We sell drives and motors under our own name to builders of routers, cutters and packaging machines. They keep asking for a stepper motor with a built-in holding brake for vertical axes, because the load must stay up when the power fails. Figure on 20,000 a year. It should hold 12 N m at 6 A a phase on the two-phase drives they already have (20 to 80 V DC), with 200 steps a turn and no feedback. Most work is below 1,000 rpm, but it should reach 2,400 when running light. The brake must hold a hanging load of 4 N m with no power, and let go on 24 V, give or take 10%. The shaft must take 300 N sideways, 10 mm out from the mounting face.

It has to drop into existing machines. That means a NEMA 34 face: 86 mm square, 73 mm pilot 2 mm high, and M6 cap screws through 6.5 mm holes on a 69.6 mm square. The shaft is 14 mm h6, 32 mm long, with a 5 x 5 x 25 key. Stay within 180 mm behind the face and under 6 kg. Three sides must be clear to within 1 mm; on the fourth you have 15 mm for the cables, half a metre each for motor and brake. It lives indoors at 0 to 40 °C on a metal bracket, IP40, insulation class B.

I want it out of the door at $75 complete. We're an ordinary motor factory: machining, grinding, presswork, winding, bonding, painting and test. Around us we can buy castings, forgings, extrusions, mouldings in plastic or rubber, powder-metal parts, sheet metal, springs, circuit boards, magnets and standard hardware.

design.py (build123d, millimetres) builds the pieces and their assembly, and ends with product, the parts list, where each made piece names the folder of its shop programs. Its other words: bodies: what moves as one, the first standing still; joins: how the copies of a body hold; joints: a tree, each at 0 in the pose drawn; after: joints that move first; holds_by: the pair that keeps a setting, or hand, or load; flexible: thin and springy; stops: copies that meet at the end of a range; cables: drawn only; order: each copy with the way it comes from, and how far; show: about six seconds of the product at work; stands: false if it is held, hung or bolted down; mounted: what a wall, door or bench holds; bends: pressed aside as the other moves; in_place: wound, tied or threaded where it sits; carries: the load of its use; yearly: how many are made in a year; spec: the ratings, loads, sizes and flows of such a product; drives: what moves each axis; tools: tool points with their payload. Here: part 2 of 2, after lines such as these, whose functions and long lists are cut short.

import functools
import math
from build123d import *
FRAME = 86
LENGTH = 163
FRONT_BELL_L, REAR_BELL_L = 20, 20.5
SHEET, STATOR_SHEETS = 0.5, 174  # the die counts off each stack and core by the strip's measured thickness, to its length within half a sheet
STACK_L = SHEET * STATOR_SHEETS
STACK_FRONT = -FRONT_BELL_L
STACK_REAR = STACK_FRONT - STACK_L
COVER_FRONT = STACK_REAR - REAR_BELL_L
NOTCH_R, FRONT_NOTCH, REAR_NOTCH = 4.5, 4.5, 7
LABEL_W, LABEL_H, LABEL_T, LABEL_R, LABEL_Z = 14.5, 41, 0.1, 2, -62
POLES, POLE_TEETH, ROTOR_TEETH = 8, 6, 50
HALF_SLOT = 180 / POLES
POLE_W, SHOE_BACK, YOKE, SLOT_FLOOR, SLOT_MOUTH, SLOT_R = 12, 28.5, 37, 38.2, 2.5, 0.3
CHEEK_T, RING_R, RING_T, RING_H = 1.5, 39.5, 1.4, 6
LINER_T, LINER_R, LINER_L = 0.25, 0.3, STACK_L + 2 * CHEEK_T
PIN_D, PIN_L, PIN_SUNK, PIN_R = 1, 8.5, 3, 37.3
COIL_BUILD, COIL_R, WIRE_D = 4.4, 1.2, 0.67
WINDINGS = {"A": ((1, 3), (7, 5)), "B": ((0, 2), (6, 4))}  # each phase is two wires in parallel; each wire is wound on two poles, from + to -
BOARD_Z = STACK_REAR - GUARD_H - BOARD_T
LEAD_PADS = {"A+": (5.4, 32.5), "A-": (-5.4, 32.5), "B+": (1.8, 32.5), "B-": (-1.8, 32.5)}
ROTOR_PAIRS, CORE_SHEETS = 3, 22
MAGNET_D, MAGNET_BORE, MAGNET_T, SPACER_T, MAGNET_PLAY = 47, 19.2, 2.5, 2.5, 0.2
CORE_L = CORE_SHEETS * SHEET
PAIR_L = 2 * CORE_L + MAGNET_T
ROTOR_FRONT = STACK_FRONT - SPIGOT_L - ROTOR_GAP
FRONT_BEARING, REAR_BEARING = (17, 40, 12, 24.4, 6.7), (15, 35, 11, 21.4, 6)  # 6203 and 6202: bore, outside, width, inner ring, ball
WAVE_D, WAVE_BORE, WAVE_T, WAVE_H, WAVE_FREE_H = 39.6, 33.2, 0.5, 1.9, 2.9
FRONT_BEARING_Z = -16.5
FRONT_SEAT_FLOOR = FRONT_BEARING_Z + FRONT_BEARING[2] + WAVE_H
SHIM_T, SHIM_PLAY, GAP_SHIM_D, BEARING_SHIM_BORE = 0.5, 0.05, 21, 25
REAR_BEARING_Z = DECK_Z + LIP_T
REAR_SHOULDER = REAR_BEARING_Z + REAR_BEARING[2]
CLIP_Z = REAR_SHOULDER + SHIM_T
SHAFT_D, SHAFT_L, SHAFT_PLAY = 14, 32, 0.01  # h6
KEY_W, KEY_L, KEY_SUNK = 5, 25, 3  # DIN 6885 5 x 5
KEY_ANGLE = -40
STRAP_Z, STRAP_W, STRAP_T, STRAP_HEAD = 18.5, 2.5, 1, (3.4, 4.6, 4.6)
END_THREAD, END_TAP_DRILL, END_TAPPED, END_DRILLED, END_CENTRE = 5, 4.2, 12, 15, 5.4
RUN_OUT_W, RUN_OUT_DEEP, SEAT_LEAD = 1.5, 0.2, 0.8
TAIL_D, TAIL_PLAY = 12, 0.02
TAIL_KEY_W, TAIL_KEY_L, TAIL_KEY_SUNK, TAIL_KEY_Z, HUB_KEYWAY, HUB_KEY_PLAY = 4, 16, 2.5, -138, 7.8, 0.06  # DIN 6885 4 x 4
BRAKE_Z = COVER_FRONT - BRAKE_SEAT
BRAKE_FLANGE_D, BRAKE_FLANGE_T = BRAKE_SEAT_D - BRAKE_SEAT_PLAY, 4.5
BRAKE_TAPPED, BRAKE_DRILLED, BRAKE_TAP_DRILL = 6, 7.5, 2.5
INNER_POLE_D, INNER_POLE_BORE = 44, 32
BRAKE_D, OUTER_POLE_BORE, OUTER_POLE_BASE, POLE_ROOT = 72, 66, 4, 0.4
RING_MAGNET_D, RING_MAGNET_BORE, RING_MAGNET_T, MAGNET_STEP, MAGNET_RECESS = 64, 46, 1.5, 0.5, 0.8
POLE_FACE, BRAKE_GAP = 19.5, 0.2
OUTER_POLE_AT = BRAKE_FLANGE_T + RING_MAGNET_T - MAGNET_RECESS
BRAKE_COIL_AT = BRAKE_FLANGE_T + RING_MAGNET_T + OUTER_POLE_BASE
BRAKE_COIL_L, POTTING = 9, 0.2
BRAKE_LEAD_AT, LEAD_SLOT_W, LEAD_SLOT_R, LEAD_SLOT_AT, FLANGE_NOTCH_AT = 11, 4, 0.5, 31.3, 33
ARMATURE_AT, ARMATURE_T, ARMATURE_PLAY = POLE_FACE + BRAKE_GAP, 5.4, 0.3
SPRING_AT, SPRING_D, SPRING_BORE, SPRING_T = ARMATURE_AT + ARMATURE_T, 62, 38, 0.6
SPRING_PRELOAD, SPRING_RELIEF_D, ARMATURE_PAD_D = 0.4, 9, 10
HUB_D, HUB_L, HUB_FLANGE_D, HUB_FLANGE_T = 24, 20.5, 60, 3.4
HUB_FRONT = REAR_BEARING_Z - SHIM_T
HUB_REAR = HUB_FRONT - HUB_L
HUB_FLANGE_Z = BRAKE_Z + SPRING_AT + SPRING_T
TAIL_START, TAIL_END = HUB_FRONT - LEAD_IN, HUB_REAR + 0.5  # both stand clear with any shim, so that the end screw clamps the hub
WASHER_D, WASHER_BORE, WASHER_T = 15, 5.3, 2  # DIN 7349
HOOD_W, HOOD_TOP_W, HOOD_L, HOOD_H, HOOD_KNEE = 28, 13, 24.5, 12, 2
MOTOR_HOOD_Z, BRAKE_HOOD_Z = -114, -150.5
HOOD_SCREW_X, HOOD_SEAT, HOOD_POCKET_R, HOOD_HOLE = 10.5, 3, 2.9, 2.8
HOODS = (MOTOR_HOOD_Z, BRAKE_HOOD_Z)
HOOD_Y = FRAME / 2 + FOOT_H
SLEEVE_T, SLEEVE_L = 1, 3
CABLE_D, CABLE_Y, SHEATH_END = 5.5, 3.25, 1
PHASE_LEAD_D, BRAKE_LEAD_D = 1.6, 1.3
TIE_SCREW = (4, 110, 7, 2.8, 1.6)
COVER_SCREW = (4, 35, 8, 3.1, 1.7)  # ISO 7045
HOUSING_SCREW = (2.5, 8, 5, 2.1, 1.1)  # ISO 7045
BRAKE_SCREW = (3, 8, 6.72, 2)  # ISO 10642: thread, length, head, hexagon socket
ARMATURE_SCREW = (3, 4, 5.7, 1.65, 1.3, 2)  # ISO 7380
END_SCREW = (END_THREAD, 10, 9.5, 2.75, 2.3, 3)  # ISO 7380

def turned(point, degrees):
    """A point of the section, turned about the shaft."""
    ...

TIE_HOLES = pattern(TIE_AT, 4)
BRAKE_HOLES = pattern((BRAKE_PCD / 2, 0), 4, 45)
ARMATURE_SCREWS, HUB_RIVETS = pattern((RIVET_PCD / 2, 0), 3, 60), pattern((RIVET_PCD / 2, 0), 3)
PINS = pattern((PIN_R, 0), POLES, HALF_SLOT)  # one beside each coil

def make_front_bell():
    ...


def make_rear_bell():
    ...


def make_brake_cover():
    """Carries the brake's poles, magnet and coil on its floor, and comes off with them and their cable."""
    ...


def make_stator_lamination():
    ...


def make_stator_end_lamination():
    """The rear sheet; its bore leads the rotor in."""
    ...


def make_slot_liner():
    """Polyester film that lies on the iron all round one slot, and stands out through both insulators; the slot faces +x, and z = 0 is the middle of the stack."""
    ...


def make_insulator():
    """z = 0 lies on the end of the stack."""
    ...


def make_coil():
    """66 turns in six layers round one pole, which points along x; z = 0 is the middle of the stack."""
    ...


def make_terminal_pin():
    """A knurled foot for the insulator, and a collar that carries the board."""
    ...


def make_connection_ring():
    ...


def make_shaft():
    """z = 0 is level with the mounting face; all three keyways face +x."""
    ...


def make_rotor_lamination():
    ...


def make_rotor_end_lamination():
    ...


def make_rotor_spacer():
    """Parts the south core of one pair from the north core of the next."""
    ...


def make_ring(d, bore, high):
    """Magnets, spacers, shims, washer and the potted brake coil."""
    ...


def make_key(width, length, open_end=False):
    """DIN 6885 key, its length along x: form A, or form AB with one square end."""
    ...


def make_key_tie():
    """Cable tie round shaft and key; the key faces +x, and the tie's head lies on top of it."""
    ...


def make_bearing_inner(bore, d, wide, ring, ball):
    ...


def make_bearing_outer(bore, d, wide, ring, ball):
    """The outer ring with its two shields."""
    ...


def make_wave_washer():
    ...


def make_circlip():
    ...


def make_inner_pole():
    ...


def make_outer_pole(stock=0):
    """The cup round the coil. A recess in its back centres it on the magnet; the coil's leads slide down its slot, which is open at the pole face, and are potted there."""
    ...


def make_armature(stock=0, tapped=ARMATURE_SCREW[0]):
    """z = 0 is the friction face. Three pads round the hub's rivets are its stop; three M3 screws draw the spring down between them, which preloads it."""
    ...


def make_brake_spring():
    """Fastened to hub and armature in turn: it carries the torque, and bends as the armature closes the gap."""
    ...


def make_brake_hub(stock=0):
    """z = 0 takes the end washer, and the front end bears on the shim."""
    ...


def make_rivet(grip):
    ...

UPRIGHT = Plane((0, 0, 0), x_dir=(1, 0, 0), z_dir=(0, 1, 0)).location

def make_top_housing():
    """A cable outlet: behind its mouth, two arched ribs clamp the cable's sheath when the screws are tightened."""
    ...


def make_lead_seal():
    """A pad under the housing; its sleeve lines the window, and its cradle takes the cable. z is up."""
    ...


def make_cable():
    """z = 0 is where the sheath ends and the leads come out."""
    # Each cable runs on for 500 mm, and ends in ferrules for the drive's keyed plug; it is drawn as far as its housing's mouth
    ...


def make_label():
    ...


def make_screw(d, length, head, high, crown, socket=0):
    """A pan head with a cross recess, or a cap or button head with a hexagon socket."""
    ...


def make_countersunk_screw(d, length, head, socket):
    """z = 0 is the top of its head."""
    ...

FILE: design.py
# ---------------------------------------------------------------- places
MOTOR = Plane((0, 0, FRAME / 2), x_dir=(0, 1, 0), z_dir=(1, 0, 0)).location
ROTOR = MOTOR * Rot(0, 0, KEY_ANGLE)
REARWARD = Rot(0, 180, 0)
ON_SHAFT = Plane((0, 0, 0), x_dir=(0, 0, 1), z_dir=(1, 0, 0)).location
STACK_MIDDLE = MOTOR * Pos(0, 0, STACK_FRONT - STACK_L / 2)
# Each magnet lies between a north core and a south core, which is the same packet turned over about its tab; all three magnets point the same way.
PAIR_MIDDLES = [ROTOR_FRONT - PAIR_L / 2 - pair * (PAIR_L + SPACER_T) for pair in range(ROTOR_PAIRS)]
CORE_PLACES = [ROTOR * Pos(0, 0, z) * Rot(over, 0, 0) * Pos(0, 0, MAGNET_T / 2) for z in PAIR_MIDDLES for over in (0, 180)]


def brake(height, frame=MOTOR):
    return frame * Pos(0, 0, BRAKE_Z + height)


if __name__ == "__main__":
    stator_lamination, rotor_lamination, rotor_end_lamination = make_stator_lamination(), make_rotor_lamination(), make_rotor_end_lamination()
    slot_liner, insulator, coil, terminal_pin = make_slot_liner(), make_insulator(), make_coil(), make_terminal_pin()
    rotor_magnet, rotor_spacer = make_ring(MAGNET_D, MAGNET_BORE, MAGNET_T), make_rotor_spacer()
    top_housing, lead_seal, cable = make_top_housing(), make_lead_seal(), make_cable()
    tie_screw, cover_screw = make_screw(*TIE_SCREW), make_screw(*COVER_SCREW)
    housing_screw, brake_screw = make_screw(*HOUSING_SCREW), make_countersunk_screw(*BRAKE_SCREW)
    armature_screw, hub_rivet = make_screw(*ARMATURE_SCREW), make_rivet(HUB_FLANGE_T + SPRING_T)
    rear_end = MOTOR * Pos(0, 0, STACK_REAR)
    assembly = Compound(children=[
        MOTOR * make_front_bell(),  # Front bell-1
        rear_end * REARWARD * Pos(0, 0, -SHEET) * make_stator_end_lamination(),  # Stator end lamination-1
        *[rear_end * REARWARD * Pos(0, 0, -(n + 1) * SHEET) * stator_lamination for n in range(1, STATOR_SHEETS)],  # Stator lamination
        *[STACK_MIDDLE * Rot(0, 0, HALF_SLOT * (2 * k + 1)) * slot_liner for k in range(POLES)],  # Slot liner
        MOTOR * Pos(0, 0, STACK_FRONT) * insulator,  # Insulator-1
        rear_end * REARWARD * insulator,  # Insulator-2
        *[STACK_MIDDLE * Rot(0, 0, 2 * HALF_SLOT * k) * coil for k in range(POLES)],  # Coil
        *[rear_end * Pos(*p, PIN_SUNK - RING_H) * REARWARD * terminal_pin for p in PINS],  # Terminal pin
        MOTOR * Pos(0, 0, BOARD_Z) * make_connection_ring(),  # Connection ring-1
        rear_end * make_rear_bell(),  # Rear bell-1
        *[MOTOR * Pos(*p, -FRONT_NOTCH) * tie_screw for p in TIE_HOLES],  # Tie screw
        ROTOR * make_shaft(),  # Shaft-1
        *[core * Pos(0, 0, n * SHEET) * rotor_lamination for core in CORE_PLACES for n in range(CORE_SHEETS - 1)],  # Rotor lamination
        *[core * Pos(0, 0, CORE_L - SHEET) * rotor_end_lamination for core in CORE_PLACES],  # Rotor end lamination
        *[ROTOR * Pos(0, 0, z - MAGNET_T / 2) * rotor_magnet for z in PAIR_MIDDLES],  # Rotor magnet
        *[ROTOR * Pos(0, 0, z + PAIR_L / 2) * rotor_spacer for z in PAIR_MIDDLES[1:]],  # Rotor spacer
        ROTOR * Pos(SHAFT_D / 2 - KEY_SUNK, 0, SHAFT_L - KEY_L / 2) * ON_SHAFT * make_key(KEY_W, KEY_L, True),  # Output key-1
        ROTOR * Pos(0, 0, STRAP_Z) * make_key_tie(),  # Key tie-1
        MOTOR * Pos(0, 0, FRONT_SEAT_FLOOR - WAVE_H) * make_wave_washer(),  # Wave washer-1
        MOTOR * Pos(0, 0, FRONT_BEARING_Z) * make_bearing_outer(*FRONT_BEARING),  # Front bearing outer ring-1
        ROTOR * Pos(0, 0, FRONT_BEARING_Z) * make_bearing_inner(*FRONT_BEARING),  # Front bearing inner ring-1
        MOTOR * Pos(0, 0, CLIP_Z) * make_circlip(),  # Circlip-1
        MOTOR * Pos(0, 0, REAR_SHOULDER) * make_ring(REAR_BEARING[1] - SHIM_PLAY, BEARING_SHIM_BORE, SHIM_T),  # Bearing shim-1
        MOTOR * Pos(0, 0, REAR_BEARING_Z) * make_bearing_outer(*REAR_BEARING),  # Rear bearing outer ring-1
        ROTOR * Pos(0, 0, REAR_BEARING_Z) * make_bearing_inner(*REAR_BEARING),  # Rear bearing inner ring-1
        brake(0) * make_inner_pole(),  # Inner pole-1
        brake(BRAKE_FLANGE_T) * make_ring(RING_MAGNET_D, RING_MAGNET_BORE, RING_MAGNET_T),  # Brake magnet-1
        brake(OUTER_POLE_AT) * make_outer_pole(),  # Outer pole-1
        brake(BRAKE_COIL_AT) * make_ring(OUTER_POLE_BORE - 4 * POTTING, INNER_POLE_D + 2 * POTTING, BRAKE_COIL_L),  # Brake coil-1
        *[MOTOR * Pos(*p, -LENGTH) * REARWARD * brake_screw for p in BRAKE_HOLES],  # Brake screw
        ROTOR * Pos(0, 0, HUB_FRONT) * make_ring(GAP_SHIM_D, REAR_BEARING[0] + SHIM_PLAY, SHIM_T),  # Gap shim-1
        ROTOR * Pos(TAIL_D / 2 - TAIL_KEY_SUNK, 0, TAIL_KEY_Z) * ON_SHAFT * make_key(TAIL_KEY_W, TAIL_KEY_L),  # Hub key-1
        ROTOR * Pos(0, 0, HUB_REAR) * make_brake_hub(),  # Brake hub-1
        brake(SPRING_AT, ROTOR) * make_brake_spring(),  # Brake spring-1
        brake(ARMATURE_AT, ROTOR) * make_armature(),  # Armature-1
        *[brake(SPRING_AT + SPRING_T - SPRING_PRELOAD, ROTOR) * Pos(*p) * armature_screw for p in ARMATURE_SCREWS],  # Armature screw
        *[ROTOR * Pos(*p, HUB_FLANGE_Z + HUB_FLANGE_T) * hub_rivet for p in HUB_RIVETS],  # Hub rivet
        ROTOR * Pos(0, 0, HUB_REAR - WASHER_T) * make_ring(WASHER_D, WASHER_BORE, WASHER_T),  # End washer-1
        ROTOR * Pos(0, 0, HUB_REAR - WASHER_T) * REARWARD * make_screw(*END_SCREW),  # End screw-1
        MOTOR * Pos(0, 0, COVER_FRONT) * make_brake_cover(),  # Brake cover-1
        *[MOTOR * Pos(*p, REAR_NOTCH - LENGTH) * REARWARD * cover_screw for p in TIE_HOLES],  # Cover screw
        *[MOTOR * Pos(0, FRAME / 2, z) * UPRIGHT * lead_seal for z in HOODS],  # Lead seal
        MOTOR * Pos(0, HOOD_Y + CABLE_Y, MOTOR_HOOD_Z + SHEATH_END) * cable,  # Motor cable-1
        MOTOR * Pos(0, HOOD_Y + CABLE_Y, BRAKE_HOOD_Z + SHEATH_END) * cable,  # Brake cable-1
        *[MOTOR * Pos(0, HOOD_Y, z) * top_housing for z in HOODS],  # Top housing
        *[MOTOR * Pos(side * HOOD_SCREW_X, HOOD_Y + HOOD_SEAT, MOTOR_HOOD_Z) * UPRIGHT * housing_screw for side in (-1, 1)],  # Housing screw
        *[MOTOR * Pos(side * HOOD_SCREW_X, HOOD_Y + HOOD_SEAT, BRAKE_HOOD_Z) * UPRIGHT * housing_screw for side in (-1, 1)],  # Black housing screw
        MOTOR * Pos(-FRAME / 2, 0, LABEL_Z) * Rot(0, -90, 0) * make_label(),  # Label-1
    ])


# ---------------------------------------------------------------- product
def copies(name, count):
    return [f"{name}-{n + 1}" for n in range(count)]


def world(x, y, z):
    """A point of the motor in the product's frame."""
    return [round(z, 2), round(x, 2), round(y + FRAME / 2, 2)]


def point(x, y, z, way):
    size = math.hypot(*way)
    return ["frame", world(x, y, z), [round(way[k] / size, 3) for k in (2, 0, 1)]]


def thread(d, pitch, start, end):
    return {"male": False, "d": d, "pitch": pitch, "from": list(start), "to": list(end)}


DOWN, BACK, AHEAD = (0, -1, 0), (0, 0, -1), (0, 0, 1)
CABLE_AXIS = HOOD_Y + CABLE_Y


def phase_lead(name, colour):
    """From the motor cable's sheath, in a half loop down through the seal, to its hole in the connection ring."""
    pad_x, pad_y = LEAD_PADS[name]
    x, y = math.copysign(PHASE_LEAD_D / 2, pad_x), CABLE_AXIS + (PHASE_LEAD_D / 2 if "A" in name else -PHASE_LEAD_D / 2)
    drop = BOARD_Z - 3 * PHASE_LEAD_D
    return {"d": PHASE_LEAD_D, "finish": f"{colour} plastic", "through": [
        point(x, y, MOTOR_HOOD_Z + SHEATH_END, BACK), point(pad_x / 2, FRAME / 2 - SLEEVE_L, drop, DOWN), point(pad_x, pad_y, BOARD_Z, AHEAD)]}


def brake_lead(side, colour):
    """From the brake cable's sheath, down through the seal and the outer pole's slot into the coil, 8 mm or more behind the armature."""
    x, start = side * BRAKE_LEAD_D / 2, BRAKE_HOOD_Z + SHEATH_END
    return {"d": BRAKE_LEAD_D, "finish": f"{colour} plastic", "through": [
        point(x, CABLE_AXIS, start, BACK), point(x, FRAME / 2 - SLEEVE_T, start - CABLE_AXIS + FRAME / 2 - SLEEVE_T, DOWN),
        point(x, OUTER_POLE_BORE / 2 - 2 * POTTING, BRAKE_Z + BRAKE_LEAD_AT, DOWN)]}


def coil_end(k):
    """The end of a wire, from the coil on pole k to the pin that it is wrapped on."""
    start = turned((YOKE - 4, POLE_W / 2 + LINER_T + 1), 2 * HALF_SLOT * k)
    way, z = (PINS[k][0] - start[0], PINS[k][1] - start[1], 0), STACK_REAR - RING_H - WIRE_D / 2
    return {"d": WIRE_D, "finish": "copper", "through": [point(*start, z, way), point(*PINS[k], z, way)]}


def crossover(poles):
    """A wire's way between its two coils, over the front end turns."""
    first, last = sorted(poles)
    r, z = SHOE_BACK + 3 + 2 * (first % 2), STACK_FRONT + CHEEK_T + COIL_BUILD + WIRE_D / 2
    return {"d": WIRE_D, "finish": "copper", "through": [point(*turned((r, 0), 2 * HALF_SLOT * k), z, (*turned((0, 1), 2 * HALF_SLOT * k), 0)) for k in range(first, last + 1)]}


STATOR = ["Stator end lamination-1", *copies("Stator lamination", STATOR_SHEETS - 1)]  # from the rear forward
SHEETS, MAGNETS, SPACERS = copies("Rotor lamination", len(CORE_PLACES) * (CORE_SHEETS - 1)), copies("Rotor magnet", ROTOR_PAIRS), copies("Rotor spacer", ROTOR_PAIRS - 1)
CORES = [[*SHEETS[k * (CORE_SHEETS - 1):][:CORE_SHEETS - 1], f"Rotor end lamination-{k + 1}"] for k in range(len(CORE_PLACES))]  # each from its magnet outward
COILS, LINERS, TERMINALS = copies("Coil", POLES), copies("Slot liner", POLES), copies("Terminal pin", len(PINS))
ROTOR_STACK = [c for k in range(ROTOR_PAIRS) for c in (f"@core {2 * k + 1}", MAGNETS[k], f"@core {2 * k + 2}", *SPACERS[k:k + 1])]
FRONT, REAR, ABOVE = [1, 0, 0], [-1, 0, 0], [0, 0, 1]
KEY_WAY = [0, *[round(v, 4) for v in turned((1, 0), KEY_ANGLE)]]
HOLDING_TORQUE, BRAKE_TORQUE, RADIAL_LOAD = 12, 4, 300
LOCKED = [("End screw", 1, "Shaft-1"), ("Armature screw", 3, "Armature-1"), ("Brake screw", 4, "Inner pole-1"), ("Tie screw", 4, "Rear bell-1"), ("Cover screw", 4, "Rear bell-1"),
          ("Housing screw", 2, "Rear bell-1"), ("Black housing screw", 2, "Brake cover-1")]


def put(names, way, travel):
    return {"put": [names] if isinstance(names, str) else names, "from": way, "travel": travel}


def hood_threads(z):
    return [thread(2.5, 0.45, (side * HOOD_SCREW_X, FRAME / 2, z), (side * HOOD_SCREW_X, FRAME / 2 - 4.5, z)) for side in (-1, 1)]


product = {
    "name": f"86 mm hybrid stepper motor, {HOLDING_TORQUE} N m, with a holding brake for hanging loads up to {BRAKE_TORQUE} N m",
    "yearly": 20000,
    "pieces": {
        "Front bell": {"folder": "front_bell", "material": "aluminium A380", "finish": "black paint"},  # its mounting face is masked and stays bright
        "Rear bell": {"folder": "rear_bell", "material": "aluminium A380", "finish": "black paint",
                      "threads": [*[thread(4, 0.7, (*p, 0), (*p, -REAR_BELL_L)) for p in TIE_HOLES], *hood_threads(MOTOR_HOOD_Z - STACK_REAR)]},
        "Brake cover": {"folder": "brake_cover", "material": "aluminium A380", "finish": "black paint", "threads": hood_threads(BRAKE_HOOD_Z - COVER_FRONT)},
        "Stator lamination": {"folder": "stator_lamination", "material": "electrical steel M400-50A", "finish": "black paint"},  # only the stack's outside is painted
        "Stator end lamination": {"folder": "stator_end_lamination", "material": "electrical steel M400-50A", "finish": "black paint"},
        "Rotor lamination": {"folder": "rotor_lamination", "material": "electrical steel M400-50A", "finish": "steel"},
        "Rotor end lamination": {"folder": "rotor_end_lamination", "material": "electrical steel M400-50A", "finish": "steel"},
        "Rotor spacer": {"folder": "rotor_spacer", "material": "aluminium 5052-H32", "finish": "aluminium"},
        "Slot liner": {"folder": "slot_liner", "material": "PET", "finish": "white plastic", "flexible": True},  # drawn polyester film of class B, 130 C
        "Insulator": {"folder": "insulator", "material": "PA6-GF30 V0", "finish": "#ece6d4 plastic"},
        "Connection ring": {"folder": "connection_ring", "material": "FR4", "finish": "green plastic"},
        "Shaft": {"folder": "shaft", "material": "stainless steel 303", "finish": "stainless steel",
                  "threads": [thread(5, 0.8, (0, 0, SHAFT_L), (0, 0, SHAFT_L - END_TAPPED)), thread(5, 0.8, (0, 0, TAIL_END), (0, 0, TAIL_END + END_TAPPED))]},
        # These three and the hub are porous, and are kept free of oil throughout; the friction faces are run in dry at the final test
        "Inner pole": {"folder": "inner_pole", "material": "sintered steel", "finish": "blackened steel",
                       "threads": [thread(3, 0.5, (*p, 0), (*p, BRAKE_TAPPED)) for p in BRAKE_HOLES]},
        "Outer pole": {"folder": "outer_pole", "material": "sintered steel", "finish": "blackened steel"},
        "Armature": {"folder": "armature", "material": "sintered steel", "finish": "blackened steel",
                     "threads": [thread(3, 0.5, (*p, 0), (*p, ARMATURE_T)) for p in ARMATURE_SCREWS]},
        "Brake hub": {"folder": "brake_hub", "material": "sintered steel", "finish": "blackened steel"},
        "Brake spring": {"folder": "brake_spring", "material": "stainless spring steel 301", "finish": "stainless steel", "flexible": True},
        "Top housing": {"folder": "top_housing", "material": "PA6-GF30 V0", "finish": "black plastic"},
        "Lead seal": {"folder": "lead_seal", "material": "silicone", "finish": "black rubber"},
        "Label": {"folder": "label", "material": "PET", "finish": "white plastic"},
        # The wire is bought and the coils are wound by the maker: the stator's in place, the brake's on a former
        "Coil": {"bought": "enamelled copper winding wire 0.67 mm, class B, 66 turns, 0.7 ohm, 3 A", "material": "copper", "finish": "copper", "grams": 45},
        "Brake coil": {"bought": "potted brake coil 24 V 14 W, 850 turns of 0.28 mm enamelled copper, class F", "material": "copper", "finish": "copper", "grams": 88},
        "Terminal pin": {"bought": "knurled terminal pin 1 x 8.5 with collar, tinned brass", "material": "brass", "finish": "tin", "grams": 0.06},
        "Rotor magnet": {"bought": "ring magnet 47 x 19.2 x 2.5, oriented along, unmagnetised, neodymium N38SH", "material": "neodymium", "finish": "nickel", "grams": 27},
        "Brake magnet": {"bought": "ring magnet 64 x 46 x 1.5, oriented along, unmagnetised, neodymium N35SH", "material": "neodymium", "finish": "nickel", "grams": 17.5},
        # Both bearings are ordered shielded and with clearance C3 (6203-2Z/C3, 6202-2Z/C3), since the m5 journals would take up a normal one
        "Front bearing outer ring": {"bought": "BEARING 6203"},
        "Front bearing inner ring": {"bought": "BEARING 6203"},
        "Rear bearing outer ring": {"bought": "BEARING 6202"},
        "Rear bearing inner ring": {"bought": "BEARING 6202"},
        "Wave washer": {"bought": f"wave spring washer for bearing 6203, 39.6 x 33.2 x 0.5, {WAVE_FREE_H} mm free, 70 N at {WAVE_H} mm", "material": "spring steel", "finish": "bright steel", "grams": 1.4, "flexible": True},
        "Circlip": {"bought": "bore circlip DIN 472 35 x 1.5, groove 37 x 1.6", "material": "spring steel", "finish": "blackened spring steel", "grams": 3.3, "flexible": True},
        "Bearing shim": {"bought": "shim ring 25 x 35 x 0.5, steel, DIN 988", "material": "steel strip, cold rolled", "finish": "steel", "grams": 1.8},
        "Gap shim": {"bought": "shim ring 15 x 21 x 0.5, steel, DIN 988", "material": "steel strip, cold rolled", "finish": "steel", "grams": 0.7},
        "Output key": {"bought": "parallel key DIN6885 AB 5 x 5 x 25, steel C45", "material": "steel C45", "finish": "bright steel", "grams": 4.8},
        "Hub key": {"bought": "parallel key DIN6885 A 4 x 4 x 16, steel C45", "material": "steel C45", "finish": "bright steel", "grams": 1.9},
        "Key tie": {"bought": "cable tie 2.5 x 100, nylon, 80 N", "material": "pa66", "finish": "natural white nylon", "grams": 0.3, "flexible": True},  # cut off before use
        "End washer": {"bought": "heavy washer DIN 7349 M5, 15 x 2, zinc steel", "material": "steel", "finish": "zinc steel", "grams": 2.4},
        "End screw": {"bought": "ISO7380 M5x10"},
        "Tie screw": {"bought": "long pan head screw M4 x 110, cross recess, class 8.8", "material": "steel", "finish": "zinc steel", "grams": 11.9,
                      "threads": [{"male": True, "d": 4, "pitch": 0.7, "from": [0, 0, 20 - TIE_SCREW[1]], "to": [0, 0, -TIE_SCREW[1]]}]},
        "Cover screw": {"bought": "ISO7045 M4x35", "finish": "blackened steel"},
        "Brake screw": {"bought": "ISO10642 M3x8"},
        "Housing screw": {"bought": "ISO7045 M2.5x8", "finish": "zinc steel"},
        "Black housing screw": {"bought": "ISO7045 M2.5x8", "finish": "blackened steel"},
        "Armature screw": {"bought": "ISO7380 M3x4"},
        "Hub rivet": {"bought": "RIVET 3x4"},
        "Motor cable": {"bought": "motor cable 4 x 0.75 mm2, 5.5 mm, FEP cores in a silicone sheath, 180 C, 300 V, 12 A", "material": "silicone", "finish": "black rubber", "grams": 0.6},
        "Brake cable": {"bought": "brake cable 2 x 0.5 mm2, 5.5 mm, FEP cores in a silicone sheath, 180 C, 300 V, 6 A", "material": "silicone", "finish": "black rubber", "grams": 0.5},
    },
    "bodies": {
        "frame": ["Front bell-1"],
        "rotor": ["Shaft-1", *[c for core in CORES for c in core], *MAGNETS, *SPACERS, "Output key-1", "Key tie-1", "Front bearing inner ring-1", "Rear bearing inner ring-1", "Gap shim-1", "Hub key-1",
                  "Brake hub-1", "Brake spring-1", *copies("Hub rivet", 3), "End washer-1", "End screw-1"],
        "armature": ["Armature-1", *copies("Armature screw", 3)],
    },
    "joins": [
        *[[a, b, "weld"] for a, b in zip(STATOR, STATOR[1:])],  # interlocked in the die, then laser seams along the corner reliefs
        ["Insulator-1", STATOR[-1], "glue"], ["Insulator-2", STATOR[0], "glue"],  # the varnish dip bonds insulators, liners and coils, and fills the gaps between them
        *[[liner, STATOR[len(STATOR) // 2], "glue"] for liner in LINERS],
        *[[c, liner, "glue"] for k, c in enumerate(COILS) for liner in (LINERS[k - 1], LINERS[k])],
        *[[pin, "Insulator-2", "press"] for pin in TERMINALS],
        *[[pin, "Connection ring-1", "solder"] for pin in TERMINALS],
        *[[a, b, "press"] for core in CORES for a, b in zip(core, core[1:])],  # each core leaves the die as one packet
        *[[sheet, "Shaft-1", "press"] for core in (CORES[0][:-round(RUN_OUT_W / SHEET)], *CORES[1:]) for sheet in core],  # the first three lie over the run-out, and hang on their packet
        *[[magnet, core[0], "glue"] for k, magnet in enumerate(MAGNETS) for core in CORES[2 * k:2 * k + 2]],
        *[[spacer, core[-1], "glue"] for k, spacer in enumerate(SPACERS) for core in CORES[2 * k + 1:2 * k + 3]],
        *[[c, "Shaft-1", "press"] for c in ("Front bearing inner ring-1", "Rear bearing inner ring-1", "Output key-1", "Hub key-1")],
        ["Key tie-1", "Shaft-1", "tie"],
        ["Circlip-1", "Rear bell-1", "snap"],  # set into its groove with pliers
        ["Brake magnet-1", "Inner pole-1", "glue"], ["Outer pole-1", "Brake magnet-1", "glue"], ["Brake coil-1", "Outer pole-1", "glue"],
        *[[rivet, "Brake spring-1", "stake"] for rivet in copies("Hub rivet", 3)],
        *[[screw, tapped, "glue"] for name, count, tapped in LOCKED for screw in copies(name, count)],  # thread lock, medium strength
        ["Label-1", STATOR[round((LABEL_Z - STACK_REAR) / SHEET)], "glue"],
    ],
    "joints": [
        {"name": "Shaft", "type": "hinge", "on": "frame", "moves": "rotor", "at": world(0, 0, 0), "axis": FRONT, "after": {"brake": 0}},
        # Coil off: the magnet pulls the armature over the widest gap with 170 N or more against the spring's 100 N, and holds it on both poles with 1000 N against 180 N.
        # At a friction of 0.2 that holds 4.6 N m, and 4.2 N m hot at the widest gap: the load that hangs on the shaft is limited to 4 N m.
        # Coil on: 320 ampere-turns (21.6 V, 125 C) leave 100 N on the closed armature, and the spring draws it back with 155 N or more; 620 (26.4 V, -10 C) leave 65 N on the open one.
        # The spring pulls the shaft rearward, as the wave washer pushes it, so the rear bearing stays loaded one way and the shaft stays where it is.
        {"name": "brake", "type": "slide", "on": "rotor", "moves": "armature", "at": world(0, 0, BRAKE_Z + ARMATURE_AT), "axis": REAR, "range": [0, BRAKE_GAP],
         "holds_by": "load"},
    ],
    # The spring is clamped under these screws and waves between them and the rivets; it is drawn flat, with its preload as an overlap under their heads
    "bends": [["Brake spring-1", screw] for screw in copies("Armature screw", 3)],
    "stops": [{"joint": "brake", "at": 0, "between": ["Armature-1", "Brake spring-1"]}, {"joint": "brake", "at": BRAKE_GAP, "between": ["Armature-1", "Outer pole-1"]}],
    # With 6 A in both phases (198 ampere-turns a pole) the teeth hold 12.9 N m cold and 12.5 N m hot.
    "drives": [{"joint": "shaft", "by": [STATOR[len(STATOR) // 2], SHEETS[len(SHEETS) // 2]], "rated": HOLDING_TORQUE, "peak": HOLDING_TORQUE, "speed": 2400 * 6, "brake": True}],
    "tools": [{"on": "Shaft-1", "at": world(0, 0, 10), "payload_kg": round(RADIAL_LOAD / 9.81, 1)}],
    # Supply, all from the machine's cabinet, which holds the fuses; there is no mains in the motor, and its frame is earthed through the bare mounting face:
    #   motor rail: two-phase chopper drive, 20 to 80 V DC, 6 A rms a phase (8.5 A peak, which may stand as DC) -> motor cable, 4 x 0.75 mm2, 12 A -> connection ring
    #     phase A (black +, red -): coils 2 and 4 in parallel with 8 and 6, 0.7 ohm; phase B (yellow +, blue -): coils 1 and 3 in parallel with 7 and 5
    #     from + to -, seen from the bore, coils 1, 2, 5 and 6 are wound clockwise, and 3, 4, 7 and 8 anticlockwise, so that opposite poles are alike
    #     its 50 W (70 W hot) cross the slot liners with 16 K, and leave through the stack's outside and the flange: the full current needs a metal bracket (0.8 K/W with the air),
    #     on which the winding rises 80 K, to 120 C in a room of 40 C
    #   brake rail: 24 V DC +- 10%, 0.6 A, from the drive's brake output through a relay with a surge suppressor -> brake cable, 2 x 0.5 mm2 (red +, black -) -> brake coil
    #   The cabinet's stop button has the drive slow the motor to rest; a timed relay then cuts both rails, and the brake closes. The motor runs open loop, and has no encoder, sensor or fan.
    "cables": [
        *[phase_lead(*lead) for lead in zip(LEAD_PADS, ("black", "red", "yellow", "blue"))],
        brake_lead(-1, "red"), brake_lead(1, "black"),
        *[crossover(poles) for wires in WINDINGS.values() for poles in wires],
        *[coil_end(k) for k in range(POLES)],
    ],

    # Both bearings are pressed onto the loose rotor by their inner rings, with the shaft's other end on the anvil; the rear one sits in its bell, and the sleeve reaches it through the shoulder's bore.
    # The rotor then slides into the stator from behind, with the rear bell on it.
    # The motor cable is soldered to the connection ring on the open stator; its leads stand up, and the rear bell's open window slides past them.
    # Both bells centre in the stator's bore and seat on its end faces: the bore is honed, the faces are cleaned bright and the swarf is washed out only after the varnish has cured.
    # The brake cable comes potted in its coil; its free end is passed out through the window of the empty cover, and is drawn out as the brake goes in, so no slack stays inside.
    # Each seal is slid down its cable, and the cable's step below lays it into the cradle.
    # The rotor is ground and fitted unmagnetised, and the closed motor is magnetised in a coil after the tie screws; the brake body is magnetised before it goes into the cover.
    "order": [
        *[{"group": f"core {k + 1}", "steps": [{"put": core[:1]}, *[put(c, REAR if k % 2 else FRONT, 3) for c in core[1:]]]} for k, core in enumerate(CORES)],
        {"group": "rear end", "steps": [
            {"put": ["Rear bell-1"]}, put(["Rear bearing outer ring-1", "Rear bearing inner ring-1"], FRONT, 24), put("Bearing shim-1", FRONT, 14), put("Circlip-1", FRONT, 14)]},
        {"group": "rotor", "steps": [
            {"put": ["Shaft-1"]}, *[put(c, REAR, 130) for c in ROTOR_STACK],
            put(["Front bearing outer ring-1", "Front bearing inner ring-1"], FRONT, 50), put("@rear end", REAR, 54)]},
        {"group": "stator", "steps": [
            {"put": STATOR[:1]}, *[put(c, FRONT, 3) for c in STATOR[1:]],
            put(LINERS, FRONT, 92), put("Insulator-1", FRONT, 6), put("Insulator-2", REAR, 6), put(TERMINALS, REAR, 10),
            {"put": COILS, "in_place": "wound"}, put("Connection ring-1", REAR, 8)]},
        {"group": "brake body", "steps": [{"put": ["Inner pole-1"]}, put("Brake magnet-1", FRONT, 18), put("Outer pole-1", FRONT, 18), put("Brake coil-1", FRONT, 14)]},
        {"group": "cover", "steps": [{"put": ["Brake cover-1"]}, put("@brake body", FRONT, 35), put(copies("Brake screw", 4), REAR, 12)]},
        {"group": "brake rotor", "steps": [
            {"put": ["Brake hub-1"]}, put("Brake spring-1", REAR, 18), put(copies("Hub rivet", 3), FRONT, 8),
            put("Armature-1", REAR, 18), put(copies("Armature screw", 3), FRONT, 12)]},
        {"put": ["Front bell-1"]}, put("Wave washer-1", REAR, 22), put("@stator", REAR, 14), put("@rotor", REAR, 155),
        put(copies("Tie screw", 4), FRONT, 120),
        put("Gap shim-1", REAR, 24), put("Hub key-1", KEY_WAY, 40), put("@brake rotor", REAR, 24), put("End washer-1", REAR, 5), put("End screw-1", REAR, 14),
        put("@cover", REAR, 30), put(copies("Cover screw", 4), REAR, 45),
        put(copies("Lead seal", 2), ABOVE, 8), put(["Motor cable-1", "Brake cable-1"], ABOVE, 8), put(copies("Top housing", 2), ABOVE, 14),
        put([*copies("Housing screw", 2), *copies("Black housing screw", 2)], ABOVE, 20),
        put("Output key-1", KEY_WAY, 45), {"put": ["Key tie-1"], "in_place": "tied"}, put("Label-1", [0, -1, 0], 5),
    ],
    "show": [
        {"move": {"shaft": 90}, "seconds": 0.6}, {"move": {"shaft": 180}, "seconds": 0.6}, {"move": {"shaft": 720}, "seconds": 1.8},
        {"move": {"brake": BRAKE_GAP}, "seconds": 0.5}, {"move": {"brake": 0}, "seconds": 0.5}, {"move": {"shaft": 0}, "seconds": 2},
    ],
    "carries": [{"on": ["Shaft-1"], "newtons": RADIAL_LOAD}],
    "stands": False,
    "mounted": ["Front bell-1"],
    "spec": {"size": [LENGTH + SHAFT_L, FRAME, HOOD_Y + HOOD_H + FRAME / 2], "grams": 4970, "volts": 80, "ip": 40,
             "mates": [["Front bell-1", "NEMA 34"]], "power_off_newton_metres": BRAKE_TORQUE,  # the most that may hang on the shaft; the rest of the motor's torque accelerates it
             "loads": [{"on": "Shaft-1", "newtons": RADIAL_LOAD, "way": [0, 0, -1], "at": world(0, 0, 10)}, {"joint": "shaft", "newton_metres": HOLDING_TORQUE}]},
}
